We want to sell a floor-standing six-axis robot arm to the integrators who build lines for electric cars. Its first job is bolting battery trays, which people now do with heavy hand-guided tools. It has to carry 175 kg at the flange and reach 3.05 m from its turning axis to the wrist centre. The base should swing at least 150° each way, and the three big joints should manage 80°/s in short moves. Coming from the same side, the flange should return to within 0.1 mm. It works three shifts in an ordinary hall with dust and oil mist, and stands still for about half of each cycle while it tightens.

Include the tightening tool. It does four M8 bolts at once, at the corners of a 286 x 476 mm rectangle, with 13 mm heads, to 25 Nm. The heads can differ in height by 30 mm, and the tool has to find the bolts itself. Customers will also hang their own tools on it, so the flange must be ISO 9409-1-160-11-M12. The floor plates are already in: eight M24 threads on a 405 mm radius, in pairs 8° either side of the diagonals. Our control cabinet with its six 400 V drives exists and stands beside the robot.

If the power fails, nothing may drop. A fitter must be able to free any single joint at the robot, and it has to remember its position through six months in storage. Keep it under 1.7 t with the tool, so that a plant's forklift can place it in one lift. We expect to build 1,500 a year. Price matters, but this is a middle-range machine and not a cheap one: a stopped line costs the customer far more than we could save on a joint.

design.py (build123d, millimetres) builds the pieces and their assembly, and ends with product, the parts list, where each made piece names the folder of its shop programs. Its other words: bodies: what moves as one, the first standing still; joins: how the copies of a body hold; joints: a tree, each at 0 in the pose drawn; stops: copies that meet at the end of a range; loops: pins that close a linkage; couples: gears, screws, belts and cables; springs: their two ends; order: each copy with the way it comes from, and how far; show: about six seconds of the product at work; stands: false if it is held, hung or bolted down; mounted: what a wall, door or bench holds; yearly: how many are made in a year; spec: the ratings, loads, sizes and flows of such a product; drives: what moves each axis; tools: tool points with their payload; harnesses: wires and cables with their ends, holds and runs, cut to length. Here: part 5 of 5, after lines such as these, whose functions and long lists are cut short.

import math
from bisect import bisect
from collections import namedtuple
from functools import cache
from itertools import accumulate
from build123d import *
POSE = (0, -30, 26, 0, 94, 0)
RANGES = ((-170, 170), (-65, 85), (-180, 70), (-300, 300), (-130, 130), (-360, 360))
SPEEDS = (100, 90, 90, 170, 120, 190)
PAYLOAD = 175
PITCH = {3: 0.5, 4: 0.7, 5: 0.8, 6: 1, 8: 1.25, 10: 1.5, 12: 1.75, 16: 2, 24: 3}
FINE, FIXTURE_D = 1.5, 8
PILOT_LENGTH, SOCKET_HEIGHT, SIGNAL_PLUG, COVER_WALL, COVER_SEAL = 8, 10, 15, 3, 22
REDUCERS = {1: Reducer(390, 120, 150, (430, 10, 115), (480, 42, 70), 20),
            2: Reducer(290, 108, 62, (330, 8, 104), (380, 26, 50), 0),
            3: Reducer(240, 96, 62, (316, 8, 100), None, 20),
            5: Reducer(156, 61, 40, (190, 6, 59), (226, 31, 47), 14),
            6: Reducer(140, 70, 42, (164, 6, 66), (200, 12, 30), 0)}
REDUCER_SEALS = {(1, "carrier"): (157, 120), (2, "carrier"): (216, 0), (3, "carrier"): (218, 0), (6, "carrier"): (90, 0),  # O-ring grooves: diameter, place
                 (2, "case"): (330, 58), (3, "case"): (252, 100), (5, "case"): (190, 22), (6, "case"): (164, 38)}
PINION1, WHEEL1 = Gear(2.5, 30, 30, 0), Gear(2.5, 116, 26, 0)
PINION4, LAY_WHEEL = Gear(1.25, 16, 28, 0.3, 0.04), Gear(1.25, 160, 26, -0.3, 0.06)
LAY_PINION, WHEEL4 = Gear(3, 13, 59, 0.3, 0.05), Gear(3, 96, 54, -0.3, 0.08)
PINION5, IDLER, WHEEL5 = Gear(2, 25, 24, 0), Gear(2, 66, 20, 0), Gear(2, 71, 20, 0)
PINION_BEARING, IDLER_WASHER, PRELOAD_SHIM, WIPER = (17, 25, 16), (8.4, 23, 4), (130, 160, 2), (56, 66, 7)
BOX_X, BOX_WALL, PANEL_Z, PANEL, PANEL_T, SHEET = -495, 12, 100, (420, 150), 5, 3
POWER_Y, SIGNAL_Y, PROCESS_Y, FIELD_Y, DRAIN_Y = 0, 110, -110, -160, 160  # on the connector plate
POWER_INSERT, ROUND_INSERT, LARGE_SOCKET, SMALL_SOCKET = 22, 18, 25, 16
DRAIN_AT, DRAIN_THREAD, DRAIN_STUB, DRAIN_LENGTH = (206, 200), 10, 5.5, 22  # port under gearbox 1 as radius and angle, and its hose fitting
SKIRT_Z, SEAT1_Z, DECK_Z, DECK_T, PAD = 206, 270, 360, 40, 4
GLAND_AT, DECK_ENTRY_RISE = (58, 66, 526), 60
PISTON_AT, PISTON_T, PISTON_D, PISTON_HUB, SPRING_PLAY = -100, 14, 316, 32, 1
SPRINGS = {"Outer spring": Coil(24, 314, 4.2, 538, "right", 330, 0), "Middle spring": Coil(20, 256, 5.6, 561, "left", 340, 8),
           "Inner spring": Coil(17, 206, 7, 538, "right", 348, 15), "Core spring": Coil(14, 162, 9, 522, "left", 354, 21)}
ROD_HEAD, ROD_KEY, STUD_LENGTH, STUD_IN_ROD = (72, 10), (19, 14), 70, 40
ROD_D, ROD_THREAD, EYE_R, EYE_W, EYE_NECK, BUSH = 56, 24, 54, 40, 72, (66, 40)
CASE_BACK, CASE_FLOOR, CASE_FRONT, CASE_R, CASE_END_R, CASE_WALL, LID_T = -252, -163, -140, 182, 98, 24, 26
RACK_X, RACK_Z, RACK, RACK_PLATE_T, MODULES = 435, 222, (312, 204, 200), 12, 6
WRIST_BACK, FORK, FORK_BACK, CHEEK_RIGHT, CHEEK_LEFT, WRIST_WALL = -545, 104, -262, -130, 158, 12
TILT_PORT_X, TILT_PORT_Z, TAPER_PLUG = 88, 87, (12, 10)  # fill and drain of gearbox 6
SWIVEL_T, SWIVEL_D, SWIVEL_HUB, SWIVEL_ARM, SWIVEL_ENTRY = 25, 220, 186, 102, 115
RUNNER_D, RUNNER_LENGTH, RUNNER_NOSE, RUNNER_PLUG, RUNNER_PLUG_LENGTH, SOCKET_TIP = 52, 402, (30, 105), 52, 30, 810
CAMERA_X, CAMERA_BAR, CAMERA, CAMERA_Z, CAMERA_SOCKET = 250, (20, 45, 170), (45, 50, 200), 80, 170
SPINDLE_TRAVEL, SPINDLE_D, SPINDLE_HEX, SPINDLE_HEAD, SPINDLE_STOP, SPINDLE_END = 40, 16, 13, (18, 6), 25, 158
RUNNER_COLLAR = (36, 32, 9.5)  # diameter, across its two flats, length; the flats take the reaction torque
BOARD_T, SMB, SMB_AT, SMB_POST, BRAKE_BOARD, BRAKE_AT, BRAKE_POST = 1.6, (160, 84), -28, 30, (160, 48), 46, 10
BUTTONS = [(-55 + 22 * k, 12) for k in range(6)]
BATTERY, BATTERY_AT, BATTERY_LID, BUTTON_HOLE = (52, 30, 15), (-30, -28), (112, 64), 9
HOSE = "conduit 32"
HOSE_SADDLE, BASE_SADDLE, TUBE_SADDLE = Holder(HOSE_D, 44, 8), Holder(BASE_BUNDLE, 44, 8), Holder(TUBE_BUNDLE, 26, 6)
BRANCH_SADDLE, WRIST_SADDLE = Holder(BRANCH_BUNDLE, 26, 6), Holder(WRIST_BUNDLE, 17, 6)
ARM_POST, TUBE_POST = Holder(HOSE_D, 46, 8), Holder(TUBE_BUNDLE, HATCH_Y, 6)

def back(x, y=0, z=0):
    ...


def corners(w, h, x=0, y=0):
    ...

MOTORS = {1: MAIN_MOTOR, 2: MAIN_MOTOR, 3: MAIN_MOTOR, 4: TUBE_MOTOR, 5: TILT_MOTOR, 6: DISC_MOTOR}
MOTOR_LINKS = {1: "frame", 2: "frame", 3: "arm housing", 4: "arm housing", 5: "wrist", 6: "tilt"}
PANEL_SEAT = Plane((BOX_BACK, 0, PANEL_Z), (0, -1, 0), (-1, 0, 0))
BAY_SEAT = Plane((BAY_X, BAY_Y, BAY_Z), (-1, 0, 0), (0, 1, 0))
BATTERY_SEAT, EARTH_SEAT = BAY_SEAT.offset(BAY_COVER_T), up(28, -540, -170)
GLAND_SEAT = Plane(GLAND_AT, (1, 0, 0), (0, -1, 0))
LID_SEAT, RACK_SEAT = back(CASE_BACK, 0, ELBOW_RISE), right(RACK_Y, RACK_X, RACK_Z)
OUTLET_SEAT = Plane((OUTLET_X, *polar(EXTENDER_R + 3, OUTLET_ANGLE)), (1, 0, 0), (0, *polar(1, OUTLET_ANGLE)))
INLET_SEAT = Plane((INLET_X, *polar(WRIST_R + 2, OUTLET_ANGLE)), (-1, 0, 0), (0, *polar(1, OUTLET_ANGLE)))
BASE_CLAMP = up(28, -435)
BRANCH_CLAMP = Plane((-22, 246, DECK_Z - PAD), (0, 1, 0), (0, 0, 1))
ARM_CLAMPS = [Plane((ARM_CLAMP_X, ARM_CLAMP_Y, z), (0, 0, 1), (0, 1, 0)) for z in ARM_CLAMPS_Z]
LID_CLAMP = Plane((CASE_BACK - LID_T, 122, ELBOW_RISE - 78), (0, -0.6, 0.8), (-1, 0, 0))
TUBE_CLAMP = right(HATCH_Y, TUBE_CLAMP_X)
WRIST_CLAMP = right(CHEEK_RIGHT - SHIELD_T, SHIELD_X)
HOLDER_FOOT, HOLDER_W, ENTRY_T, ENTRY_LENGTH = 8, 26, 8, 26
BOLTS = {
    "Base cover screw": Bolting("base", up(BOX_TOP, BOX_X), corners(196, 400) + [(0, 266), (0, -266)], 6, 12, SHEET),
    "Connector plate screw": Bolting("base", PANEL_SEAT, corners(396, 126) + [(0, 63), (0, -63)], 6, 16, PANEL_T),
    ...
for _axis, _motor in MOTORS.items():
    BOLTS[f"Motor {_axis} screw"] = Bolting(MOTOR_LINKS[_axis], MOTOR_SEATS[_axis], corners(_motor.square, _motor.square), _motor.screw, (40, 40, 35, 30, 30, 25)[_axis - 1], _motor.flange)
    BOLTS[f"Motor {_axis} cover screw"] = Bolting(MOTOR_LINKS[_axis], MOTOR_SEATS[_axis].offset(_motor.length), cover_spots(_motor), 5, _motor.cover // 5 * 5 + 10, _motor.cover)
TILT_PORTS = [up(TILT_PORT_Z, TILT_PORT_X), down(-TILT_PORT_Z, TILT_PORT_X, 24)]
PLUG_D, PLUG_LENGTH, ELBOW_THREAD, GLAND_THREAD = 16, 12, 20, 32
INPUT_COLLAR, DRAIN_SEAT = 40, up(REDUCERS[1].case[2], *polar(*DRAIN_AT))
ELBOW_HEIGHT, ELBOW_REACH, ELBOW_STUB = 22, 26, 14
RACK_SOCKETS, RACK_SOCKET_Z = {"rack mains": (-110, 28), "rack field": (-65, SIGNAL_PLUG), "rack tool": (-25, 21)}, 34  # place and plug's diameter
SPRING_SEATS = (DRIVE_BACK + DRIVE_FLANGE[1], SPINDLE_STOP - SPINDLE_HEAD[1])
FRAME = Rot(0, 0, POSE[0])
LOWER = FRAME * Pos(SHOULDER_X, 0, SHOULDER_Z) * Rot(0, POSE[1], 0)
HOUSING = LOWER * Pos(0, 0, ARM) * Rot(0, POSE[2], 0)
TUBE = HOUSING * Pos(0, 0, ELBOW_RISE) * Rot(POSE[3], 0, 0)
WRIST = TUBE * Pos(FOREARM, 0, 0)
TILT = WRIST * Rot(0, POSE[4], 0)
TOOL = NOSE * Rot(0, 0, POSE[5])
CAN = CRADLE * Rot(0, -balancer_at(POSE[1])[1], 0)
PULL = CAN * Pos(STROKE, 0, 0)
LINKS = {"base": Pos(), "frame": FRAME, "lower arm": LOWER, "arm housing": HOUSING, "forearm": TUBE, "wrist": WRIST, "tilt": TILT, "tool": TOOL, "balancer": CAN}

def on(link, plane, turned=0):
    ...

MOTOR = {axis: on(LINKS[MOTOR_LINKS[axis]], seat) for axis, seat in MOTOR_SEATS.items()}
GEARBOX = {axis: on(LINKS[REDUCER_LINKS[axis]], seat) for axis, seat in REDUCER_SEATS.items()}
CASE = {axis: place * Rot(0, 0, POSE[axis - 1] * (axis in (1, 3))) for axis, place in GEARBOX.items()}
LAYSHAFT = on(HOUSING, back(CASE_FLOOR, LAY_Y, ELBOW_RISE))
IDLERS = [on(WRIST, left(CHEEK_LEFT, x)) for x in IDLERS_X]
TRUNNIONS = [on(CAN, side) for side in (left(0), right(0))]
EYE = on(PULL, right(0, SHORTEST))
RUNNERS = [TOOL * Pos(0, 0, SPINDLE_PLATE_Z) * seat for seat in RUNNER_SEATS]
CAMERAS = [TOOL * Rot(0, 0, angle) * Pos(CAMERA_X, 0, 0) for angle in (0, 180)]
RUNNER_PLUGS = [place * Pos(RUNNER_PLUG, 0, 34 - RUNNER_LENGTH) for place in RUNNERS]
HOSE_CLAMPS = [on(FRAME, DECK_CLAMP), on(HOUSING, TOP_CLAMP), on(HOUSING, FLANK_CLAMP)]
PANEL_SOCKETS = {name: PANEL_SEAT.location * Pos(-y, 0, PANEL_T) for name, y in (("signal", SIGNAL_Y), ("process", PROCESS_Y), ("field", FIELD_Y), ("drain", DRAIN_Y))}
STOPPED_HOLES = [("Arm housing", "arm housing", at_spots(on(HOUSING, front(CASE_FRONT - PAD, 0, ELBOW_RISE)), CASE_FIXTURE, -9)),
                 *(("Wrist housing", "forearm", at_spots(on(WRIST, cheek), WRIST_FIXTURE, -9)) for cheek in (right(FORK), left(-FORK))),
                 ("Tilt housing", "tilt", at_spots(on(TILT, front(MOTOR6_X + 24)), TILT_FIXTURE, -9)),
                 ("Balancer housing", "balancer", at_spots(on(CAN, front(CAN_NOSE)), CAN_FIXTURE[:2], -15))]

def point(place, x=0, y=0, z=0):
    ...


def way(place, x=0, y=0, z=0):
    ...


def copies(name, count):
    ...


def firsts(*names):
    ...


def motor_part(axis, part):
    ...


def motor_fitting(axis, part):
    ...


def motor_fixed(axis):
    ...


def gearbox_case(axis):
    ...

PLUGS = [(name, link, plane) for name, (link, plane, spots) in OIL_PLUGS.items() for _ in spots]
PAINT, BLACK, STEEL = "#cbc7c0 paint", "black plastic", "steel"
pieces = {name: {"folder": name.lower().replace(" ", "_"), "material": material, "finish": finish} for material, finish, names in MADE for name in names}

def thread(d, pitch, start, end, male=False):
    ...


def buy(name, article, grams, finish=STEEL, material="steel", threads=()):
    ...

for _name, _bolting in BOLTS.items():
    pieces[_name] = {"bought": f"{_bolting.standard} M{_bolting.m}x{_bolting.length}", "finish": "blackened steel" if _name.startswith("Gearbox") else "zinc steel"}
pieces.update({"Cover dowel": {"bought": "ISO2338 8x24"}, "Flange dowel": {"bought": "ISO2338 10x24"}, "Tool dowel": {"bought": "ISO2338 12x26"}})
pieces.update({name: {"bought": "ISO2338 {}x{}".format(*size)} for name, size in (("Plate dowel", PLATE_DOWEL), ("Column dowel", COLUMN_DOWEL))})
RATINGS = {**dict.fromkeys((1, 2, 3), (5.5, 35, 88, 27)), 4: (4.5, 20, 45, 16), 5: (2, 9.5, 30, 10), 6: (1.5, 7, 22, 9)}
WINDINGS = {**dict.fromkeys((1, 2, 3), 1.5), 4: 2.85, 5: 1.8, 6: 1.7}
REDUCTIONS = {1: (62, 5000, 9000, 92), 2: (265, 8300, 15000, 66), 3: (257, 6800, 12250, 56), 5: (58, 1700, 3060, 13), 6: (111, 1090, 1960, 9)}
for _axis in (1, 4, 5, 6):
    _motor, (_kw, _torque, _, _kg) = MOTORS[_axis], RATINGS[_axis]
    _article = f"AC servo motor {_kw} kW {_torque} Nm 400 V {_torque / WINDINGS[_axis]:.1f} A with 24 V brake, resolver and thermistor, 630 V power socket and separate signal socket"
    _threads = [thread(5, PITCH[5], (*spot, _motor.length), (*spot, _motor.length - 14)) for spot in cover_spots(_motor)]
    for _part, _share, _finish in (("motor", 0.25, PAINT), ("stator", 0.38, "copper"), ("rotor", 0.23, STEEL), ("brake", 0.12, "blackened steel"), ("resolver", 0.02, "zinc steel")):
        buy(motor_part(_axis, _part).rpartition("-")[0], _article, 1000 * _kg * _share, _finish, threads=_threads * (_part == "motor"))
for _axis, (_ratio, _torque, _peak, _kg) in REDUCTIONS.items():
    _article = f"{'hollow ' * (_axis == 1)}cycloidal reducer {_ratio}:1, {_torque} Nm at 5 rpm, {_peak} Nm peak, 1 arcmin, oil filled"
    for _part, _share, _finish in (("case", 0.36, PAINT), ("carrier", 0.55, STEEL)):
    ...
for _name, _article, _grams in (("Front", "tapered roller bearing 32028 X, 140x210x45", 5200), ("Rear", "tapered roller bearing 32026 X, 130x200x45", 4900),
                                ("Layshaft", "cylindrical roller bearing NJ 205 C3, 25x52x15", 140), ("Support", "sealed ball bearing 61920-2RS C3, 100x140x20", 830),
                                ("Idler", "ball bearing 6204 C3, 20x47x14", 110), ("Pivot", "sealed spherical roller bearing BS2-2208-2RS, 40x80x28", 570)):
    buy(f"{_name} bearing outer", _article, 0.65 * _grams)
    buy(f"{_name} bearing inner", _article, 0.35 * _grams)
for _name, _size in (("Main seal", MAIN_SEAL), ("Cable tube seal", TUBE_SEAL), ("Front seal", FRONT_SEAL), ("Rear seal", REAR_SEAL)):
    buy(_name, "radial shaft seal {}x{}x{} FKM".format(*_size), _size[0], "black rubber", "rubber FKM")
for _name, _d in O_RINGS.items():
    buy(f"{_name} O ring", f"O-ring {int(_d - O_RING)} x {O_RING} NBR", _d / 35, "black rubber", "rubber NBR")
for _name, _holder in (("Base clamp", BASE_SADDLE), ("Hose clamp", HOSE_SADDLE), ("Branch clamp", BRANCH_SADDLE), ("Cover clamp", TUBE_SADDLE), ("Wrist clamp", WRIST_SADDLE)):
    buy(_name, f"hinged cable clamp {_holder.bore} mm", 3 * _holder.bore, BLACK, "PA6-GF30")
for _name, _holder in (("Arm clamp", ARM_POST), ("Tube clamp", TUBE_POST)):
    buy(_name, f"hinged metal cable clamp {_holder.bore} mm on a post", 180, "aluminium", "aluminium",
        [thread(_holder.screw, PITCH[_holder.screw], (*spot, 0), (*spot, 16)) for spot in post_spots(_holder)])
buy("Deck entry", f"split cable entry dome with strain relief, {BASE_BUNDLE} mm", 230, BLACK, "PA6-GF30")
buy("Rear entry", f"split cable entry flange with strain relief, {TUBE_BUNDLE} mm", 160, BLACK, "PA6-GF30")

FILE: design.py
buy("Gland", "split cable gland M32 x 1.5", 30, BLACK, "PA6", [thread(GLAND_THREAD, FINE, (0, 0, 0), (0, 0, -12), True)])
buy("Power socket", "heavy-duty modular connector, size 24 B, 500 V, with 4 contacts of 70 A, 8 of 40 A, 12 of 16 A and leading earth", 320, "aluminium", "aluminium")
for _name, _article, _d in (("Round socket", "M23 signal panel socket, 17 ways, 60 V 7 A", LARGE_SOCKET), ("Process socket", "M23 power panel socket, 5 ways and leading earth, 630 V 28 A", LARGE_SOCKET),
                            ("Field bus socket", "M12 D-coded screened panel socket", SMALL_SOCKET), ("Drain union", "bulkhead union for 10 mm hose, with sealing cap", SMALL_SOCKET)):
    buy(_name, f"{_article}, M{_d} x {FINE}", 2.4 * _d, "zinc steel", "brass", [thread(_d, FINE, (0, 0, 0), (0, 0, -ROUND_INSERT), True)])
for _name, _d in (("Socket nut", LARGE_SOCKET), ("Small socket nut", SMALL_SOCKET)):
    buy(_name, f"slotted lock nut M{_d} x {FINE}", _d - 7, "zinc steel", "brass", [thread(_d, FINE, (0, 0, 0), (0, 0, 5))])
buy("Drain fitting", "straight fitting for 10 mm hose, M10 x 1 with seal", 22, "brass", "brass", [thread(DRAIN_THREAD, 1, (0, 0, 0), (0, 0, -DRAIN_STUB), True)])
buy("Elbow socket", "M17 angled panel socket, crimp contacts, M20 x 1.5", 70, "blackened steel", "zinc", [thread(ELBOW_THREAD, FINE, (0, 0, 0), (0, 0, -ELBOW_STUB), True)])
for _name, _length in (("Long board post", SMB_POST), ("Short board post", BRAKE_POST)):
    buy(_name, f"hexagon spacer M3 x {_length}", _length / 6, "brass", "brass", [thread(3, PITCH[3], (0, 0, 0), (0, 0, -_length))])
buy("Battery", "primary lithium battery pack 7.2 V 2.6 Ah with fuse, protection diode and leads", 45, "#3050a0 plastic", "PVC")
buy("Battery holder", "holder for a two-cell pack, with two M3 brass inserts", 10, BLACK, "ABS", [thread(3, PITCH[3], (*spot, 0), (*spot, -7)) for spot in BOLTS["Battery screw"].spots])
buy("Button cap", f"silicone push-button boot for a {BUTTON_HOLE} mm hole", 1, "black rubber", "silicone")
buy("Sealing plug", f"pull-type expanding sealing plug {FIXTURE_D} x 8", 2)
buy("Damper", "polyurethane buffer cap 54 x 52", 55, "#bdb9b2 plastic", "TPU")  # its screw bears on a cast-in steel eyelet, which is not drawn apart
buy("Shoulder damper", "polyurethane buffer cap 86 x 44", 170, "#bdb9b2 plastic", "TPU")
buy("Wrist damper", "polyurethane buffer cap 36 x 29", 20, BLACK, "TPU")
buy("Stop sleeve", "polyurethane buffer sleeve 43 x 54 x 26", 26, "#bdb9b2 plastic", "TPU")
buy("Guide bush", "self-lubricating bronze plain bearing with graphite plugs, 56x66x40", 330, "bronze", "bronze")
buy("Rod wiper", "metal-cased rod wiper seal {}x{}x{} NBR".format(*WIPER), 14, "black rubber", "rubber NBR")
buy("Rod stud", f"stud DIN 976 M24 x {STUD_LENGTH}, class 10.9", 215, threads=[thread(ROD_THREAD, PITCH[ROD_THREAD], (0, 0, 0), (0, 0, STUD_LENGTH), True)])
buy("Bearing cap", "press-in end cap 80", 90, PAINT)
buy("Pinion bearing", "needle roller bearing NK 17/16, 17x25x16", 25)
buy("Preload shim", "shim ring DIN 988 {} x {} x {}, in graded thicknesses".format(*PRELOAD_SHIM), 105)
buy("Idler washer", "heavy washer DIN 6340 8.4 x 23 x 4", 11)
buy("Taper plug", "taper screw plug DIN 906 M12 x 1.5 with sealant", 6, "zinc steel", threads=[thread(TAPER_PLUG[0], FINE, (0, 0, 0), (0, 0, -TAPER_PLUG[1]), True)])
buy("Oil plug", "screw plug DIN 908 M16 x 1.5 with seal", 20, "zinc steel", threads=[thread(PLUG_D, FINE, (0, 0, 0), (0, 0, -PLUG_LENGTH), True)])
buy("Tool rack", "tightening controller, six modules, 400 V in, 48 V out", 11000, "#3a3b3f paint", "aluminium")
for _name, _grams in (("Swivel stator", 900), ("Swivel rotor", 1800)):
    buy(_name, "slip ring for flange ISO 9409-1-160, 4 ways, 48 V 16 A, six fused outgoing leads", _grams, "#1c1c1e paint", "aluminium")
for _name, _grams, _finish in (("Nutrunner", 2900, "#161618 paint"), ("Drive sleeve", 310, "blackened steel"), ("Spindle spring", 11, STEEL), ("Spindle", 190, "chrome"),
                               ("Socket collar", 90, "blackened steel"), ("Socket", 300, "#35b44a paint")):
    buy(_name, f"servo nutrunner 48 V 100 W 30 Nm with spring-loaded spindle, {SPINDLE_TRAVEL} mm travel, and 13 mm socket", _grams, _finish, threads=(_name == "Nutrunner") * [
        thread(RUNNER_NOSE[0], FINE, (0, 0, RUNNER_COLLAR[2]), (0, 0, 26), True), thread(20, 1, (RUNNER_PLUG, 0, 34 - RUNNER_LENGTH), (RUNNER_PLUG, 0, 44 - RUNNER_LENGTH), True)])
buy("Nutrunner nut", "lock nut KM 6, M30 x 1.5", 40, "blackened steel", threads=[thread(RUNNER_NOSE[0], FINE, (0, 0, 0), (0, 0, 7))])
buy("Nutrunner plug", "round plug with coupling nut M20 x 1", 50, "#e8b020 plastic", "PA6", [thread(20, 1, (0, 0, 0), (0, 0, 11))])
buy("Camera", "smart camera 48 V 5 W", 650, "#8c8d90 paint", "aluminium", [thread(5, PITCH[5], (0, 0, 150 - CAMERA_Z + z), (13, 0, 150 - CAMERA_Z + z)) for z in (30, -30)])

bodies = {
    "base": [],
    "frame": [*firsts("Frame", "Stop pin", "Stop sleeve", "Button guard", "Cable tube", "Main seal", "Cable tube seal", "Deck entry", "Hose clamp", "Branch clamp", "Gland", "Electronics cover", "Battery lid", "Battery", "Battery holder",
                      "Measurement board", "Brake board", "Cradle", "Gearbox 1 carrier", "Electronics O ring", "Battery O ring"), *copies("Long board post", 6), *copies("Short board post", 6),
              *copies("Button cap", 6), *copies("Shoulder damper", 2), *copies("Pivot bearing outer", 2), *copies("Bearing cap", 2), *gearbox_case(2)],
    "lower arm": [*firsts("Lower arm", "Front shaft", "Support ring", "Gearbox 2 carrier"), "Pivot bearing inner-3", *copies("Arm clamp", 2), *gearbox_case(3)],
    "arm housing": [*firsts("Arm housing", "Gear cover", "Rear entry", "Cover clamp", "Rack plate", "Tool rack", "Front bearing outer", "Rear bearing outer", "Front seal", "Rear seal", "Gearbox 3 carrier"),
                    "Hose clamp-2", "Hose clamp-3", *copies("Damper", 2), "Gear cover O ring-1", "Pinion bearing-1",
                    *(copy for name in ("Cover dowel", "Layshaft bearing outer") for copy in copies(name, 2))],
    "forearm": [*firsts("Arm tube", "Tube wheel", "Preload shim", "Front bearing inner", "Rear bearing inner", "Arm extender", "Tube hatch", "Tube clamp", "Wrist housing", "Wrist cover",
                        "Gear 5 cover", "Heat shield", "Wrist clamp", "Support bearing outer"), *gearbox_case(5),
                *(copy for name in ("Flange dowel", "Elbow socket", "Idler axle", "Idler bearing inner", "Idler washer", "Wrist damper", "Cheek O ring") for copy in copies(name, 2))],
    "tilt": [*firsts("Tilt housing", "Support sleeve", "Support bearing inner", "Gearbox 5 carrier", "Swivel stator"), *copies("Taper plug", 2), *gearbox_case(6)],
    "tool": [*firsts("Tool disc", "Gearbox 6 carrier", "Swivel rotor", "Tool dowel", "Camera plate", "Tool column", "Parking fork", "Spindle plate"), *copies("Camera bar", 2), *copies("Camera", 2),
             *copies("Nutrunner", 4), *copies("Nutrunner nut", 4), *copies("Nutrunner plug", 4), *copies("Plate dowel", 2), *copies("Column dowel", 4)],
    "balancer": [*firsts("Balancer housing", "End plate", "Port cover", "Rod guide", "Rod wiper", *SPRINGS), *copies("Guide bush", 2), *copies("Rear shaft", 2), *copies("Pivot bearing inner", 2)],
    "pull rod": [*firsts("Pull rod", "Piston", "Rod stud", "Rod eye"), "Pivot bearing outer-3"],
    "centre gear": firsts("Centre wheel", "Gearbox 1 input"),
    "layshaft": [*firsts("Layshaft", "Lay wheel"), *copies("Layshaft bearing inner", 2)],
    "tilt gear": firsts("Tilt wheel", "Gearbox 5 input"),
    **{f"idler {k}": [f"Idler-{k}", f"Idler bearing outer-{k}"] for k in (1, 2)},
    **{f"drive sleeve {k}": [f"Drive sleeve-{k}", f"Spindle spring-{k}"] for k in (1, 2, 3, 4)},
    **{f"spindle {k}": [f"Spindle-{k}", f"Socket collar-{k}", f"Socket-{k}"] for k in (1, 2, 3, 4)}}
PINIONS = {axis: f"Pinion {axis}-1" if axis in (1, 4, 5) else f"Gearbox {axis} input-1" for axis in MOTORS}
BODY = {link: "forearm" if link == "wrist" else link for link in LINKS}
for _axis, _link in MOTOR_LINKS.items():
    bodies[BODY[_link]] += [*motor_fixed(_axis), *(motor_fitting(_axis, part) for part in ("cover", "O ring", "cover O ring"))]
    bodies[f"rotor {_axis}"] = [motor_part(_axis, "rotor"), PINIONS[_axis]]
for _name, _bolting in BOLTS.items():
    bodies[BODY[_bolting.link]] += copies(_name, len(_bolting.spots))
for _k, (_, _link, _) in enumerate(PLUGS):
    bodies[BODY[_link]].append(f"Oil plug-{_k + 1}")
for _axis, _part in REDUCER_SEALS:
    next(members for members in bodies.values() if f"Gearbox {_axis} {_part}-1" in members).append(f"Gearbox {_axis} {_part} O ring-1")
STOPPERS = {f"Sealing plug-{k + 1}": row for k, row in enumerate((casting, link, place) for casting, link, places in STOPPED_HOLES for place in places)}
for _copy, (_, _link, _) in STOPPERS.items():
    bodies[_link].append(_copy)

joins = [[*pair, "press"] for pair in (
    *((PINIONS[axis], motor_part(axis, "rotor")) for axis in MOTORS), ("Centre wheel-1", "Gearbox 1 input-1"), ("Tilt wheel-1", "Gearbox 5 input-1"), ("Lay wheel-1", "Layshaft-1"),
    ("Main seal-1", "Frame-1"), ("Cable tube seal-1", "Frame-1"), ("Front seal-1", "Arm housing-1"), ("Rear seal-1", "Gear cover-1"),
    ("Front bearing outer-1", "Arm housing-1"), ("Rear bearing outer-1", "Arm housing-1"), ("Front bearing inner-1", "Arm tube-1"), ("Rod wiper-1", "Rod guide-1"),
    ("Support bearing inner-1", "Support sleeve-1"), ("Pinion bearing-1", "Gear cover-1"), ("Pivot bearing outer-3", "Rod eye-1"),
    ("Layshaft bearing outer-1", "Arm housing-1"), ("Layshaft bearing outer-2", "Gear cover-1"),
    *((copy, "Swivel rotor-1") for copy in copies("Plate dowel", 2)), *((copy, "Tool column-1") for copy in copies("Column dowel", 4)),
    ("Flange dowel-1", "Arm tube-1"), ("Flange dowel-2", "Wrist housing-1"), ("Tool dowel-1", "Tool disc-1"), *((copy, f"{casting}-1") for copy, (casting, *_) in STOPPERS.items()),
    *(pair for k in (1, 2) for pair in ((f"Layshaft bearing inner-{k}", "Layshaft-1"), (f"Idler bearing outer-{k}", f"Idler-{k}"), (f"Guide bush-{k}", "Rod guide-1"), (f"Cover dowel-{k}", "Arm housing-1"),
                                        (f"Pivot bearing inner-{k}", f"Rear shaft-{k}"), (f"Bearing cap-{k}", "Cradle-1"))))]
joins += [[copy, "Electronics cover-1", "snap"] for copy in copies("Button cap", len(BUTTONS))] + [[copy, "Wrist housing-1", "glue"] for copy in copies("Wrist damper", 2)]


def hinge(name, carrier, moves, place, axis, **more):
    return {"name": name, "type": "hinge", "on": carrier, "moves": moves, "at": point(place), "axis": way(place, *axis), **more}


X, Y, Z = (1, 0, 0), (0, 1, 0), (0, 0, 1)
CHAIN = ("base", "frame", "lower arm", "arm housing", "forearm", "tilt", "tool")
AXES = ((GEARBOX[1], (0, 0, -1)), (LOWER, Y), (HOUSING, Y), (TUBE, X), (WRIST, Y), (TOOL, Z))
# The ranges are those of the bare robot; the controller's zones that keep this tool off wrist and frame are left out
joints = [hinge(f"axis {k + 1}", CHAIN[k], CHAIN[k + 1], *AXES[k], range=[limit - POSE[k] for limit in RANGES[k]]) for k in range(6)]
joints += [hinge(f"motor {axis}", BODY[MOTOR_LINKS[axis]], f"rotor {axis}", MOTOR[axis], (0, 0, -1) if axis == 5 else Z) for axis in MOTORS]
joints += [hinge("centre gear", "frame", "centre gear", *AXES[0]), hinge("layshaft", "arm housing", "layshaft", LAYSHAFT, (0, 0, -1)), hinge("tilt gear", "forearm", "tilt gear", GEARBOX[5], Z),
           *(hinge(f"idler {k + 1}", "forearm", f"idler {k + 1}", place, Z) for k, place in enumerate(IDLERS)),
           *(hinge(f"spindle {k}", "tool", f"drive sleeve {k}", place, Z) for k, place in enumerate(RUNNERS, 1)),
           *(hinge(f"socket travel {k}", f"drive sleeve {k}", f"spindle {k}", place, (0, 0, -1), type="slide", range=[0, SPINDLE_TRAVEL]) for k, place in enumerate(RUNNERS, 1)),
           hinge("balancer swing", "frame", "balancer", CAN, Y), {**hinge("balancer stroke", "balancer", "pull rod", CAN, X), "type": "slide"}]


def mesh(follows, drive, follower, driver, between):
    return {"follows": follows, "drive": drive, "ratio": -driver.teeth / follower.teeth, "between": between}


couples = [{"follows": follows, "drive": f"axis {axis}", "ratio": REDUCTIONS[axis][0], "between": [f"Gearbox {axis} input-1", f"Gearbox {axis} carrier-1"], "unit": True}
           for axis, follows in ((1, "centre gear"), (2, "motor 2"), (3, "motor 3"), (5, "tilt gear"), (6, "motor 6"))]
couples += [mesh("motor 1", "centre gear", PINION1, WHEEL1, ["Pinion 1-1", "Centre wheel-1"]),
            mesh("layshaft", "axis 4", LAY_PINION, WHEEL4, ["Layshaft-1", "Tube wheel-1"]), mesh("motor 4", "layshaft", PINION4, LAY_WHEEL, ["Pinion 4-1", "Lay wheel-1"]),
            mesh("idler 1", "tilt gear", IDLER, WHEEL5, ["Idler-1", "Tilt wheel-1"]), mesh("idler 2", "idler 1", IDLER, IDLER, ["Idler-2", "Idler-1"]),
            mesh("motor 5", "idler 2", PINION5, IDLER, ["Pinion 5-1", "Idler-2"])]
RATIOS = {1: REDUCTIONS[1][0] * WHEEL1.teeth / PINION1.teeth, 2: REDUCTIONS[2][0], 3: REDUCTIONS[3][0], 4: WHEEL4.teeth / LAY_PINION.teeth * LAY_WHEEL.teeth / PINION4.teeth,
          5: REDUCTIONS[5][0] * WHEEL5.teeth / PINION5.teeth, 6: REDUCTIONS[6][0]}
EFFICIENCY = {1: 0.85, 2: 0.88, 3: 0.88, 4: 0.93, 5: 0.85, 6: 0.86}


def torque(axis, column):
    """What the motor gives at the joint, or what the reducer bears if that is less."""
    return round(min(RATINGS[axis][column] * RATIOS[axis] * EFFICIENCY[axis], REDUCTIONS[axis][column] if axis in REDUCTIONS else math.inf))


# The balancer takes 2,200 N m off axis 2 at 30 degrees of lean, 3,800 at 45 and 7,400 at 85; with the rated load, 7,700 N m at most are left for the drive.
drives = [{"joint": f"axis {axis}", "by": [motor_part(axis, "motor"), motor_part(axis, "rotor")], "rated": torque(axis, 1), "peak": torque(axis, 2), "speed": SPEEDS[axis - 1], "brake": True}
          for axis in MOTORS]
drives += [{"joint": f"spindle {k}", "by": [f"Nutrunner-{k}", f"Drive sleeve-{k}"], "rated": 10, "peak": 30, "speed": 1800} for k in (1, 2, 3, 4)]


# Order of assembly
def put(names, place=None, travel=0, x=0, y=0, z=0):
    names = [name if name[0] == "@" or name[-1].isdigit() and "-" in name else f"{name}-1" for name in ([names] if isinstance(names, str) else names)]
    return [{"put": names, **({"from": way(place, x, y, z), "travel": travel} if travel else {})}]


def bolt(*names, more=40):
    return [step for name in names for b in [BOLTS[name]] for step in put(copies(name, len(b.spots)), on(LINKS[b.link], b.plane), b.length + more, z=1)]


def thread_in(copy, place, *moves):
    """A piece whose way, from its place outward, has several straight moves."""
    return [{"put": [copy], "path": [[round(v * math.hypot(*move), 4) for v in way(place, *move)] for move in moves]}]


def group(name, steps, place, travel, **direction):
    return [{"group": name, "steps": steps}, *put(f"@{name}", place, travel, **direction)]


def bearing(name, k=1):
    return [f"{name} bearing outer-{k}", f"{name} bearing inner-{k}"]


def gearbox(axis, travel, z):
    steps = put([*gearbox_case(axis), f"Gearbox {axis} carrier", *[f"Gearbox {axis} input"] * (axis in (1, 5))])
    for (its, part), (_, place) in REDUCER_SEALS.items():
        steps += put(f"Gearbox {axis} {part} O ring", GEARBOX[axis], 60, z=1 if place > REDUCERS[axis].length / 2 else -1) * (its == axis)
    return group(f"gearbox {axis}", steps, GEARBOX[axis], travel, z=z)


def stopped(casting):
    return put(casting) + [step for copy, (its, _, place) in STOPPERS.items() if its == casting for step in put(copy, place, 20, z=1)]


def motor(axis, travel=150):
    place = MOTOR[axis]
    steps = [*put([*motor_fixed(axis), motor_part(axis, "rotor")]), *put(motor_fitting(axis, "O ring"), place, 80, z=-1), *put(PINIONS[axis], place, 80, z=-1),
             *put(motor_fitting(axis, "cover O ring"), place, 20, z=1), *put(motor_fitting(axis, "cover"), place, 60, z=1), *bolt(f"Motor {axis} cover screw")]
    return [*group(f"motor {axis}", steps, place, travel, z=1), *bolt(f"Motor {axis} screw", more=280 if axis == 1 else 40)]


def plugs(axis):
    chosen = [(f"Oil plug-{k + 1}", on(LINKS[link], plane)) for k, (name, link, plane) in enumerate(PLUGS) if name.startswith(f"Gearbox {axis}")]
    return put([copy for copy, _ in chosen], chosen[0][1], 40, z=1)


def mount(piece, screw, travel=60):
    """A piece that comes the way of its screws."""
    return [*put(piece, on(LINKS[BOLTS[screw].link], BOLTS[screw].plane), travel, z=1), *bolt(screw)]


def sealed(cover, ring, screw):
    """A cover that takes its O-ring first."""
    seat = on(LINKS[BOLTS[screw].link], BOLTS[screw].plane)
    return [*group(cover.lower(), [*put(cover), *put(ring, seat, 20, z=-1)], seat, 60, z=1), *bolt(screw)]


electronics = [*put("Electronics cover"), *put("Electronics O ring", FRAME, 20, y=-1), *put(["Battery O ring", *copies("Button cap", 6)], FRAME, 20, y=1),
               *put(copies("Long board post", 6) + copies("Short board post", 6), FRAME, 40, y=-1), *bolt("Board post screw"), *mount("Button guard", "Button guard screw"),
               *mount("Measurement board", "Measurement board screw"), *mount("Brake board", "Brake board screw")]
panel = [*put("Connector plate"), *mount("Power socket", "Power socket screw"), *put(["Round socket", "Process socket", "Field bus socket", "Drain union"], Pos(), 40, x=-1),
         *put(copies("Socket nut", 2) + copies("Small socket nut", 2), Pos(), 40, x=1)]
# A bench press holds the rod's head while the eye is screwed on; the eye's shoulder then holds the springs. On the robot, the press on the end plate
# brings the eye to the arm's bore, and the port is covered once the front shaft is in. Both presses are tools, and are not drawn
balancer = [
    *stopped("Balancer housing"),
    *group("guide", [*put("Rod guide"), *put("Guide bush-1", CAN, 60, x=1), *put("Guide bush-2", CAN, 60, x=-1), *put("Rod wiper", CAN, 20, x=1)], CAN, 200, x=1), *bolt("Guide screw"),
    *put(list(SPRINGS), CAN, 500, x=-1), *group("rod", [*put("Pull rod"), *put("Piston", CAN, 540, x=1), *put("Rod stud", CAN, 60, x=1)], CAN, 620, x=-1),
    *group("eye", [*put("Rod eye"), *put(bearing("Pivot", 3), EYE, 50, z=1)], CAN, 60, x=1), *mount("End plate", "End plate screw"), *put("Support ring", EYE, 40, z=-1)]
# Each rear shaft takes its bearing under a bench press, and the two then slide into the cradle.
trunnions = [step for k, (side, place) in enumerate(zip(("left", "right"), TRUNNIONS), 1)
             for step in (*group(f"{side} trunnion", [*put(f"Rear shaft-{k}"), *put(bearing("Pivot", k), place, 60, z=-1)], place, 80, z=1),
                          *bolt(f"Trunnion screw {side}"), *put(f"Bearing cap-{k}", place, 40, z=1))]
tilt = [*stopped("Tilt housing"), *gearbox(6, 80, -1), *bolt("Gearbox 6 case screw"), *motor(6, 260), *mount("Tool disc", "Gearbox 6 carrier screw"),
        *(step for k, port in enumerate(TILT_PORTS) for step in put(f"Taper plug-{k + 1}", on(TILT, port), 30, z=1))]

wrist = [
    *stopped("Wrist housing"), *put("Flange dowel-2", WRIST, 30, x=-1), *put(copies("Wrist damper", 2), WRIST, 40, y=-1), *group("tilt", tilt, WRIST, 300, x=1),
    *gearbox(5, 90, 1), *bolt("Gearbox 5 case screw", "Gearbox 5 carrier screw"),
    *group("support", [*put("Support sleeve"), *put(bearing("Support"), WRIST, 50, y=1)], WRIST, 60, y=-1), *bolt("Support sleeve screw"),
    *put(["Tilt wheel", *copies("Idler axle", 2)], WRIST, 40, y=1),
    *(step for k in (1, 2) for step in group(f"idler {k}", [*put(f"Idler-{k}"), *put(bearing("Idler", k), WRIST, 30, y=1)], WRIST, 40, y=1)), *mount(copies("Idler washer", 2), "Idler screw"),
    *motor(5, 340), *sealed("Gear 5 cover", "Cheek O ring-2", "Gear 5 cover screw"), *plugs(5), *put("Heat shield", WRIST, 40, y=-1), *mount("Wrist clamp", "Wrist clamp screw"),
    *put("Elbow socket-2", on(WRIST, INLET_SEAT), 40, z=1)]
# The layshaft's bearings come apart: each ring is pressed to its own seat, and the shaft then slides into the rollers.
layshaft = [*put("Layshaft"), *put("Lay wheel", TUBE, 50, x=-1), *put("Layshaft bearing inner-1", TUBE, 30, x=1), *put("Layshaft bearing inner-2", TUBE, 30, x=-1)]
upper_arm = [
    *stopped("Arm housing"), *put(bearing("Front"), TUBE, 80, x=1), *put("Front seal", TUBE, 30, x=1),
    *put(["Layshaft bearing outer-1", *copies("Cover dowel", 2)], TUBE, 130, x=-1),
    *group("tube", [*put("Arm tube"), *put("Flange dowel-1", TUBE, 30, x=1)], TUBE, 1000, x=1),
    *put(bearing("Rear"), TUBE, 180, x=-1), *put("Preload shim", TUBE, 130, x=-1), *put("Tube wheel", TUBE, 130, x=-1), *bolt("Tube wheel screw", more=80),
    *group("layshaft", layshaft, TUBE, 130, x=-1),
    *group("gear cover", [*put("Gear cover"), *put(["Layshaft bearing outer-2", "Pinion bearing", "Rear seal", "Gear cover O ring"], TUBE, 30, x=1)], TUBE, 60, x=-1), *bolt("Gear cover screw"), *plugs(4),
    *mount("Rear entry", "Rear entry screw"), *mount("Cover clamp", "Cover clamp screw"), *mount("Hose clamp-2", "Top clamp screw"), *mount("Hose clamp-3", "Flank clamp screw"),
    *gearbox(3, 60, 1), *bolt("Gearbox 3 carrier screw"), *mount(copies("Damper", 2), "Elbow damper screw"), *mount("Arm extender", "Extender screw"),
    *put("Elbow socket-1", on(TUBE, OUTLET_SEAT), 40, z=1)]
# These clamps are shut round the harness at the openings, drawn in with it, and screwed on from outside.
harness_clamps = [*thread_in("Arm clamp-1", LOWER, (0, 95, 0), (0, 0, -390), (0, -200, 0)), *thread_in("Arm clamp-2", LOWER, (0, 16, 0), (0, 0, 240), (0, -200, 0)),
                  *bolt("Lower clamp screw", "Upper clamp screw"),
                  *group("hatch", [*put("Tube hatch"), *put("Tube clamp", TUBE, 30, y=-1), *bolt("Tube clamp screw")], TUBE, 140, y=1), *bolt("Hatch screw")]
column = [*put("Tool column"), *put(copies("Column dowel", 4)[:2], TOOL, 30, z=-1), *put(copies("Column dowel", 4)[2:], TOOL, 30, z=1)]
swivel = [*put(["Swivel rotor", "Swivel stator"]), *put(copies("Plate dowel", 2), TOOL, 30, z=1)]
tool = [*put("Camera plate"), *group("column", column, TOOL, 30, z=1), *put(copies("Camera bar", 2), TOOL, 30, z=1), *bolt("Column head screw", "Camera bar screw"),
        *put("Camera-1", TOOL, 40, x=1), *put("Camera-2", TOOL, 40, x=-1), *bolt("Camera screw left", "Camera screw right")]
order = [
    *put("Base"), *mount("Base clamp", "Base clamp screw"), *bolt("Earth screw"), *gearbox(1, 150, -1), *bolt("Gearbox 1 case screw"), *put("Centre wheel", FRAME, 50, z=1),
    *group("frame", [*put("Frame"), *put(["Main seal", "Cable tube seal"], FRAME, 160, z=-1),
                     *group("stop pin", [*put("Stop pin"), *put("Stop sleeve", FRAME, 40, z=-1)], FRAME, 260, z=-1), *bolt("Stop pin screw")], FRAME, 200, z=1),
    *bolt("Gearbox 1 carrier screw"), *put("Cable tube", FRAME, 380, z=-1), *bolt("Cable tube screw"), *put("Drain fitting", FRAME, 40, z=-1),
    *mount("Deck entry", "Deck entry screw"), *mount("Hose clamp-1", "Deck clamp screw"),
    *mount("Branch clamp", "Branch clamp screw"), *put("Gland", FRAME, 40, y=-1), *plugs(1),
    *gearbox(2, 140, -1), *bolt("Gearbox 2 case screw"), *mount(copies("Shoulder damper", 2), "Shoulder damper screw"),
    *put("Lower arm", LOWER, 100, y=-1), *bolt("Gearbox 2 carrier screw"),
    *group("upper arm", upper_arm, LOWER, 100, y=1), *bolt("Gearbox 3 case screw"), *group("wrist", wrist, WRIST, 60, x=1),
    *(step for k, spot in enumerate(BOLTS["Wrist screw"].spots) for step in thread_in(f"Wrist screw-{k + 1}", on(WRIST, back(WRIST_BACK)), (0, 0, 56), (*spot, 0))),
    *motor(1), *motor(2), *motor(3, 400), *motor(4), *mount("Cradle", "Cradle screw"),
    *group("balancer", balancer, FRAME, 750, x=-1), *trunnions, *mount("Front shaft", "Front shaft screw", 200), *mount("Port cover", "Port cover screw"), *plugs(2), *plugs(3),
    *group("panel", panel, Pos(), 60, x=-1), *bolt("Connector plate screw"),
    *mount("Rack plate", "Rack plate screw"), *mount("Tool rack", "Rack screw"), *put("Tool dowel", TOOL, 30, z=1), *group("swivel", swivel, TOOL, 120, z=1), *bolt("Swivel arm screw"),
    *harness_clamps, *group("electronics", electronics, FRAME, 80, y=1), *bolt("Electronics cover screw"),
    *group("battery", [*put("Battery lid"), *put("Battery", FRAME, 30, y=-1), *put("Battery holder", FRAME, 30, y=-1), *bolt("Battery screw")], FRAME, 40, y=1), *bolt("Battery lid screw"),
    *sealed("Wrist cover", "Cheek O ring-1", "Wrist cover screw"), *mount("Base cover", "Base cover screw"),
    *group("tool", tool, TOOL, 40, z=1), *bolt("Tool screw"), *mount("Parking fork", "Parking fork screw"),
    *group("spindles", [*put("Spindle plate"), *(step for k in (1, 2, 3, 4) for step in put([f"Nutrunner-{k}", *bodies[f"drive sleeve {k}"], *bodies[f"spindle {k}"]], TOOL, 360, z=-1)),
                        *put(copies("Nutrunner nut", 4), TOOL, 360, z=1), *put(copies("Nutrunner plug", 4), TOOL, 30, z=1)], TOOL, 450, z=1), *bolt("Column foot screw")]


# Electrics. The controller stands in a cabinet of its own, fuses each supply, and ends at the base's four sockets. No plug carries both 400 V and a signal.
#   400 V from its six drives: power socket to each motor's 630 V power plug, with an earth core each. Axes 1 to 6 take 16, 23, 20, 7, 5 and 4 A a phase over a cycle.
#   The drives limit the peaks to what motor and reducer bear: 29, 43, 36, 16, 12 and 12 A,
#   on contacts of 40, 70, 40, 16, 16 and 16 A in the power socket, and of 70, 70, 70, 28, 14 and 14 A at the motors.
#   24 V, 3 A for the brakes: signal socket, fuse and release transistors on the brake board, 0.5 A in 600 V wire to each motor's power plug.
#   24 V, 0.5 A for the measurement board, which reads the six resolvers and the thermistor chain at the motors' signal plugs, over screened pairs.
#   With the controller off, its 7.2 V battery excites the resolvers in pulses and turns are still counted: 0.35 mA, or ten months in all.
#   400 V, 2 A from the process socket to the tool rack, and its field bus from a socket of its own; 48 V, 9 A and CAN from the rack over the slip ring to nutrunners and cameras.
#   The stop button is on the controller: it opens the contactors before the drives and the brakes' supply; 33 V clamps empty the coils, and the brakes' springs close.
#   With the cabinet dead or stopped, a 24 V battery pack takes its plug's place at the signal socket, on contacts 11, 13 and 14, and the brake buttons work from that.
BUS_NETS = ["+24V", "GND", "TX_P", "TX_N", "RX_P", "RX_N", "PTC0", "PTC6"]
BRAKE_NETS = ["+24V_BRAKE", "RELEASE", "0V", "0V"]
TOOL_NETS = [("+48V", "red", 9), ("TOOL_0V", "blue", 9), ("CAN_H", "white", 0.1), ("CAN_L", "brown", 0.1)]
PHASES = (("U", "black"), ("V", "brown"), ("W", "grey"), ("PE", "green-yellow"))
MOTOR_CORES = {1: 6, 2: 10, 3: 10, 4: 1.5, 5: 1, 6: 1}  # mm2, for all six at their rated current in one bundle
CORES = ("white", "brown", "green", "yellow", "grey", "pink", "blue", "red")
# Power inserts for 630 V, and their contacts for the three phases, earth and the brake's two leads. PE is the leading contact, which is bonded to the shell.
MAIN_PLUG, LARGE_PLUG, SMALL_PLUG = {"by": "M40 6", "amps": 70, "mm2": 16}, {"by": "M23 6", "amps": 28, "mm2": 4}, {"by": "M17 7", "amps": 14, "mm2": 1.5}
CONTACTS = {"M40 6": ("U", "V", "W", "PE", "+", "-"), "M23 6": (1, 2, 6, "PE", 4, 5), "M17 7": (1, 2, 3, "PE", 4, 5)}
MOTOR_PLUGS = {**dict.fromkeys((1, 2, 3), MAIN_PLUG), 4: LARGE_PLUG, 5: SMALL_PLUG, 6: SMALL_PLUG}
# M12 D-coding after IEC 61076-2-101, pair by pair: 1 and 3 send, 2 and 4 receive
FIELD_CORES = (("TX_P", 1, "yellow"), ("TX_N", 3, "orange"), ("RX_P", 2, "white"), ("RX_N", 4, "blue"))


def resolver_nets(axis):
    return ["EXC", "GND", f"SIN{axis}", "MID", f"COS{axis}", "MID", f"PTC{axis - 1}", f"PTC{axis}"]


def end(copy, by, place, at, out, **more):
    return {"on": copy, "by": by, "at": point(place, *at), "out": way(place, *out), **more}


def held(copy, place, height, along=X):
    return {"by": copy, "at": point(place, z=height), "along": way(place, *along)}


def covered(cover, *via):
    return {"via": list(via), "cover": cover}


def signal_cable(start, first, finish, nets, size=0.14):
    """Its screen ends on the pin after its cores, at the round plug and at the board."""
    return {"kind": f"{len(nets)}x{size} twisted-pair screened robot cable", "from": start, "to": finish,
            "cores": [[net, str(first + k), str(k + 1), CORES[k], 0.5 if net == "+24V" else 0.05] for k, net in enumerate(nets)]
            + [["GND", str(first + len(nets)), str(len(nets) + 1), "screen", 0]] * (len(nets) == len(CORES))}


def tool_wires(start, finish):
    return [[net, f"{start}.{k + 1}", f"{finish}.{k + 1}", f"1.5 mm2 flex 600 V {colour}", amps] for k, (net, colour, amps) in enumerate(TOOL_NETS[:2])]


def tool_bus(start, finish):
    return {"kind": "2x0.25 twisted-pair screened robot cable", "from": start, "to": finish,
            "cores": [[net, str(k), str(k), colour, amps] for k, (net, colour, amps) in enumerate(TOOL_NETS[2:], 3)]}


def motor_wires(axis):
    amps = round(torque(axis, 1) / RATIOS[axis] / EFFICIENCY[axis] / WINDINGS[axis], 1)
    contacts, brakes, pin = [f"motor {axis}.{contact}" for contact in CONTACTS[MOTOR_PLUGS[axis]["by"]]], f"brakes {(axis + 2) // 3}", (axis - 1) % 3 + 1
    return [*([net + str(axis) * (net != "PE"), f"power.{4 * axis - 3 + k}", contacts[k], f"{MOTOR_CORES[axis]} mm2 flex 600 V {colour}", amps * (net != "PE")] for k, (net, colour) in enumerate(PHASES)),
            [f"BRAKE{axis}", f"{brakes}.{pin}", contacts[4], "0.5 mm2 flex 600 V red", 0.5], ["0V", f"{brakes}.{pin + 3}", contacts[5], "0.5 mm2 flex 600 V blue", 0.5]]


PLATE, RACK_FOOT, OUTLET, INLET = PANEL_SEAT.location, on(HOUSING, RACK_SEAT.offset(RACK_PLATE_T)), on(TUBE, OUTLET_SEAT), on(WRIST, INLET_SEAT)
INWARD, BACK, TOOL_LEGS = (0, 0, -1), (-1, 0, 0), (("rack tool", "outlet"), ("inlet", "slip ring"))
robot_harness = {
    "name": "Robot", "after": "Swivel arm screw-1",
    "ends": {
        "power": end("Connector plate-1", "heavy-duty 25", PLATE, (-POWER_Y, 0, PANEL_T - POWER_INSERT), INWARD, drawn="Power socket-1", amps=40, fitted_in_place=True),
        **{name: end("Connector plate-1", place=PANEL_SOCKETS[name], at=(0, 0, -ROUND_INSERT), out=INWARD, drawn=f"{socket} socket-1", fitted_in_place=True, **plug)
           for name, socket, plug in (("signal", "Round", {"by": "M23 17", "amps": 7, "mm2": 1}), ("process", "Process", LARGE_PLUG), ("field", "Field bus", {"by": "M12 4"}))},
        "earth": end("Earth screw-1", "ring M6", EARTH_SEAT.location, (0, 0, 0), Y, row=list(Z)),
        **{name: {"board": f"{board} board-1", "ref": f"J{k + 1}", "fitted_in_place": True, "keyed": "marked, and cut to reach one socket"}
           for board, names in (("Measurement", ("bus", "resolvers 1", "resolvers 2", "resolvers 3")), ("Brake", ("brake supply", "brakes 1", "brakes 2"))) for k, name in enumerate(names)},
        **{f"motor {axis}": end(motor_part(axis, "motor"), place=MOTOR[axis], at=(size.side / 2 + SOCKET_HEIGHT, 0, size.socket_z), out=X, keyed="marked with its axis", **MOTOR_PLUGS[axis])
           for axis, size in MOTORS.items()},
        **{f"resolver {axis}": end(motor_part(axis, "motor"), "M12 12", MOTOR[axis], (size.side / 2 + SOCKET_HEIGHT, 0, size.signal_z), X, keyed="marked with its axis") for axis, size in MOTORS.items()},
        **{name: end("Tool rack-1", place=RACK_FOOT, at=(x, -RACK[1] / 2 - SOCKET_HEIGHT, RACK_SOCKET_Z), out=(0, -1, 0), exit=way(HOUSING, *Y), **plug)
           for (name, (x, _)), plug in zip(RACK_SOCKETS.items(), (LARGE_PLUG, {"by": "M12 4"}, {"by": "M17 4"}))},
        "outlet": end("Arm extender-1", "M17 4", OUTLET, (0, 0, -ELBOW_STUB), INWARD, drawn="Elbow socket-1", fitted_in_place=True),
        "inlet": end("Wrist housing-1", "M17 4", INLET, (0, 0, -ELBOW_STUB), INWARD, drawn="Elbow socket-2", fitted_in_place=True),
        "slip ring": end("Swivel stator-1", "M17 4", TILT, (SWIVEL_ENTRY, 0, -SWIVEL_ARM - 13), BACK)},
    "holds": {
        "base": held("Base clamp-1", BASE_CLAMP.location, BASE_SADDLE.rise), "deck": held("Deck entry-1", FRAME, DECK_Z - PAD + DECK_ENTRY_RISE + ENTRY_LENGTH / 2, Z),
        "gland": held("Gland-1", on(FRAME, GLAND_SEAT), 2, Z), "branch": held("Branch clamp-1", on(FRAME, BRANCH_CLAMP), BRANCH_SADDLE.rise),
        **{f"hose {k + 1}": held(f"Hose clamp-{k + 1}", place, HOSE_SADDLE.rise) for k, place in enumerate(HOSE_CLAMPS)},
        **{f"arm {k + 1}": held(f"Arm clamp-{k + 1}", on(LOWER, seat), ARM_POST.rise) for k, seat in enumerate(ARM_CLAMPS)},
        "cover": held("Cover clamp-1", on(HOUSING, LID_CLAMP), TUBE_SADDLE.rise), "rear": held("Rear entry-1", on(HOUSING, LID_SEAT), LID_T + ENTRY_LENGTH / 2, Z),
        "tube": held("Tube clamp-1", on(TUBE, TUBE_CLAMP), TUBE_POST.rise), "wrist": held("Wrist clamp-1", on(WRIST, WRIST_CLAMP), WRIST_SADDLE.rise)},
    # Along axes 1 and 4 the wires lie loose, with no braid, so that each takes the twist by itself.
    "runs": [
        covered("ties", "power", 175, "base"), covered("braid", "signal", 220, "base"), covered("braid", "process", 220, "base"), ["field", 265, "base"], ["earth", 240, "base"],
        ["base", 750, point(FRAME, -170, 0, 60), point(FRAME, -40, 0, 80), point(FRAME, 0, 0, 160), "deck"],
        covered("braid", "deck", 160, point(FRAME, 22, 5, 500), "gland"),
        *(covered("ties", "gland", length, name) for name, length in (("bus", 220), ("resolvers 1", 210), ("resolvers 2", 220), ("resolvers 3", 245),
                                                                     ("brake supply", 200), ("brakes 1", 220), ("brakes 2", 190))),
        covered("braid", "deck", 345, point(FRAME, -14, 45, 500), point(FRAME, -24, 160, 420), "branch"),
        covered("braid", "branch", 275, point(FRAME, -8, 335, 470), "motor 1"), ["branch", 220, point(FRAME, -25, 305, 445), "resolver 1"],
        covered("braid", "branch", 550, point(FRAME, -45, 330, 470), point(FRAME, 5, 290, 700), "motor 2"),
        ["branch", 605, point(FRAME, -30, 330, 470), point(FRAME, 25, 270, 700), "resolver 2"],
        covered("braid", "deck", 310, point(FRAME, 28, -42, 500), point(FRAME, 68, -110, 440), "hose 1"),
        covered(HOSE, "hose 1", 1000, point(FRAME, 230, -340, 480), point(LOWER, -10, -330, -100), point(LOWER, 30, -310, 180), "arm 1"),
        covered(HOSE, "arm 1", 462, "arm 2"),
        covered(HOSE, "arm 2", 1030, point(LOWER, 30, -400, 1080), point(HOUSING, -20, -400, 230), point(HOUSING, 150, -200, 380), "hose 2"),
        covered(HOSE, "hose 2", 290, point(HOUSING, 212, 115, 340), "hose 3"),
        covered("braid", "hose 3", 285, point(HOUSING, 250, 115, 55), "motor 3"),
        ["hose 3", 315, point(HOUSING, 225, 105, 60), "resolver 3"],
        covered("braid", "hose 3", 345, point(HOUSING, 200, 205, 60), point(HOUSING, 145, 250, 15), "motor 4"),
        ["hose 3", 370, point(HOUSING, 185, 205, 65), point(HOUSING, 115, 250, 25), "resolver 4"],
        covered("braid", "hose 3", 430, point(HOUSING, 260, 135, 90), point(HOUSING, 320, 0, 70), "rack mains"),
        ["hose 3", 485, point(HOUSING, 275, 135, 95), point(HOUSING, 360, 0, 75), "rack field"],
        covered("braid", "hose 3", 520, point(HOUSING, 290, 135, 100), point(HOUSING, 400, 0, 75), "rack tool"),
        covered("braid", "hose 3", 735, point(HOUSING, 185, 175, 90), point(HOUSING, 40, 190, 45), point(HOUSING, -190, 205, 20), point(HOUSING, -280, 185, 45), "cover"),
        covered("braid", "cover", 245, point(HOUSING, -345, 65, 185), point(HOUSING, -355, 10, 202), "rear"),
        ["rear", 1160, "tube"],
        covered("braid", "tube", 275, point(TUBE, 925, -15, -20), point(TUBE, 880, -30, -45), point(TUBE, 800, -25, -35), "outlet"),
        covered("braid", "tube", 242, "motor 5"), ["tube", 265, "resolver 5"],
        covered("braid", "tube", 570, point(WRIST, -560, -25, 0), point(WRIST, -480, -60, 0), point(WRIST, -450, -110, 0), point(WRIST, -390, -150, 0), "wrist"),
        covered("braid", "inlet", 375, point(WRIST, -478, -48, -42), point(WRIST, -450, -110, -18), point(WRIST, -390, -148, -14), "wrist"),
        covered("braid", "wrist", 360, point(WRIST, -110, -155, 45), point(WRIST, -20, -165, 80), point(WRIST, 20, -168, 40), "motor 6"),
        ["wrist", 305, point(WRIST, -130, -165, 15), point(WRIST, -45, -175, 20), "resolver 6"],
        covered("braid", "wrist", 460, point(WRIST, -70, -155, -10), point(TILT, 0, -110, -24), point(TILT, 0, -74, -50), point(TILT, 10, -40, -98), "slip ring")],
    "wires": [
        *(wire for axis in MOTORS for wire in motor_wires(axis)), ["PE", "power.PE", "earth.1", "10 mm2 flex 600 V green-yellow"],
        *([net, f"signal.{11 + k}", f"brake supply.{k + 1}", f"0.5 mm2 flex 600 V {'blue' if net == '0V' else 'red'}", 1.5 if net == "0V" else 3] for k, net in enumerate(BRAKE_NETS)),
        *([net if net == "PE" else f"L{k + 1}", f"process.{contact}", f"rack mains.{contact}", f"1 mm2 flex 600 V {colour}", 2 * (net != "PE")]
          for k, ((net, colour), contact) in enumerate(zip(PHASES, CONTACTS[LARGE_PLUG["by"]]))),
        *(wire for leg in TOOL_LEGS for wire in tool_wires(*leg))],
    "cables": [signal_cable("bus", 1, "signal", BUS_NETS),
               {"kind": "4x0.14 twisted-pair screened robot cable", "from": "field", "to": "rack field", "cores": [[f"FIELD_{net}", str(pin), str(pin), colour, 0.05] for net, pin, colour in FIELD_CORES]},
               *(signal_cable(f"resolvers {(axis + 1) // 2}", (axis - 1) % 2 * (len(CORES) + 1) + 1, f"resolver {axis}", resolver_nets(axis), 0.08 if axis == 6 else 0.14) for axis in MOTORS),
               *(tool_bus(*leg) for leg in TOOL_LEGS)]}
drain_harness = {
    "name": "Oil drain", "after": "@panel",
    "ends": {"gearbox": end("Drain fitting-1", "fitting", on(CASE[1], DRAIN_SEAT), (0, 0, DRAIN_LENGTH), Z), "plate": end("Drain union-1", "fitting", PANEL_SOCKETS["drain"], (0, 0, -ROUND_INSERT), INWARD)},
    "runs": [["gearbox", 485, point(LINKS["base"], -270, 100, 65), point(LINKS["base"], -430, 150, 80), "plate"]],
    "cables": [{"kind": "PU hose 10x8", "d": 10, "from": "gearbox", "to": "plate"}]}
battery_harness = {
    "name": "Battery", "after": "@electronics",
    "ends": {"battery": end("Battery-1", "lead", on(FRAME, BAY_SEAT), (BATTERY_AT[0] + BATTERY[0] / 2, BATTERY_AT[1], -8), X), "board": {"board": "Measurement board-1", "ref": "J5"}},
    "runs": [covered("twisted", "battery", 95, *(point(on(FRAME, BAY_SEAT), BATTERY_AT[0] + x, BATTERY_AT[1] + y, -21) for x, y in ((30, 4), (0, 12))), "board")],
    "wires": [["BAT", "battery.1", "board.1", "AWG24 red", 0.02], ["GND", "battery.2", "board.2", "AWG24 black", 0.02]]}
forearm_harness = {
    "name": "Forearm jumper",
    "ends": {name: end(f"Elbow socket-{k + 1}", "M17 4", place, (ELBOW_REACH, 0, ELBOW_HEIGHT), X) for k, (name, place) in enumerate((("outlet", OUTLET), ("inlet", INLET)))},
    "runs": [["outlet", 185, "inlet"]],
    "cables": [{"kind": "4x1.5 screened robot cable", "from": "outlet", "to": "inlet", "cores": [[net, str(k + 1), str(k + 1), colour, amps] for k, (net, colour, amps) in enumerate(TOOL_NETS)]}]}
TOOL_LOADS = [*((f"nutrunner {k}", "4x0.5", 2.1) for k in (1, 2, 3, 4)), *((f"camera {k}", "4x0.25", 0.1) for k in (1, 2))]
tool_harness = {
    "name": "Tool",
    "ends": {"slip ring": end("Swivel rotor-1", "lead", TOOL, (0, 0, SWIVEL_T), Z),
             **{f"nutrunner {k + 1}": end(f"Nutrunner-{k + 1}", "M17 4", place, (0, 0, RUNNER_PLUG_LENGTH), Z, drawn=f"Nutrunner plug-{k + 1}", fitted_in_place=True) for k, place in enumerate(RUNNER_PLUGS)},
             **{f"camera {k + 1}": end(f"Camera-{k + 1}", "M12 4", place, (CAMERA_BAR[0] / 2 - SOCKET_HEIGHT, 0, CAMERA_Z + CAMERA_SOCKET), BACK) for k, place in enumerate(CAMERAS)}},
    "holds": {"column": {"at": point(TOOL, z=270), "along": way(TOOL, *Z), "body": "tool"}},
    "runs": [covered("braid", "slip ring", 247, "column"),
             *(covered("conduit 12", "column", 500, point(TOOL, 7 * i, 30 * j, 375), point(TOOL, 55 * i, 110 * j, 385), point(TOOL, 105 * i, 180 * j, 270), f"nutrunner {k + 1}") for k, (i, j) in enumerate(corners(2, 2))),
             *(["column", 320, point(TOOL, 30 * i, 0, 355), point(TOOL, 120 * i, 0, 310), f"camera {k + 1}"] for k, i in enumerate((1, -1)))],
    "cables": [{"kind": f"{size} screened robot cable", "from": "slip ring", "to": name,
                "cores": [[net, str(4 * n + k + 1), str(k + 1), colour, min(amps, most)] for k, (net, colour, most) in enumerate(TOOL_NETS)]} for n, (name, size, amps) in enumerate(TOOL_LOADS)]}
harnesses = [robot_harness, drain_harness, battery_harness, forearm_harness, tool_harness]


def all_four(joint, value):
    return {f"{joint} {k}": value for k in (1, 2, 3, 4)}

product = {
    "name": "Six-axis industrial robot, 175 kg at 3.05 m, with four-spindle tightening tool",
    "yearly": 1500,
    "pieces": pieces, "bodies": bodies, "joins": joins, "joints": joints, "couples": couples, "drives": drives, "order": order, "harnesses": harnesses,
    "loops": [{"between": ["pull rod", "lower arm"], "at": point(EYE), "axis": way(CAN, y=1)}],
    "springs": [{"copy": f"{name}-1", "from": ["balancer", point(CAN, coil.seat)], "to": ["pull rod", point(PULL, PISTON_AT + coil.step)]} for name, coil in SPRINGS.items()]
    + [{"copy": f"Spindle spring-{k}", "from": [f"drive sleeve {k}", point(place, z=SPRING_SEATS[0])], "to": [f"spindle {k}", point(place, z=SPRING_SEATS[1])]} for k, place in enumerate(RUNNERS, 1)],
    "stops": [{"joint": f"socket travel {k}", "at": at, "between": [f"Spindle-{k}", f"Drive sleeve-{k}"]} for k in (1, 2, 3, 4) for at in (0, SPINDLE_TRAVEL)],
    "tools": [{"on": "Tool disc-1", "at": point(TOOL), "payload_kg": PAYLOAD}],
    "stands": False, "mounted": ["Base-1"],  # its anchors, and the fence that guards it, belong to the cell
    "spec": {"grams": 1_495_000},
    "show": [{"move": {"axis 1": -40, "axis 4": 35, "axis 5": -35, "axis 6": -90}, "seconds": 1.2},
             {"move": {"axis 1": 0, "axis 2": 60, "axis 3": -62, "axis 4": 0, "axis 5": 2, "axis 6": 0}, "seconds": 1.4},
             {"move": {"axis 2": 76, "axis 3": -62, "axis 5": -14, **all_four("socket travel", 30)}, "seconds": 0.8},
             {"move": {**all_four("spindle", 1440), **all_four("socket travel", 20)}, "seconds": 1, "steady": True},
             {"move": {"axis 2": 60, "axis 5": 2, **all_four("socket travel", 0)}, "seconds": 0.6},
             {"move": {"axis 2": 0, "axis 3": 0, "axis 5": 0}, "seconds": 1.4}]}
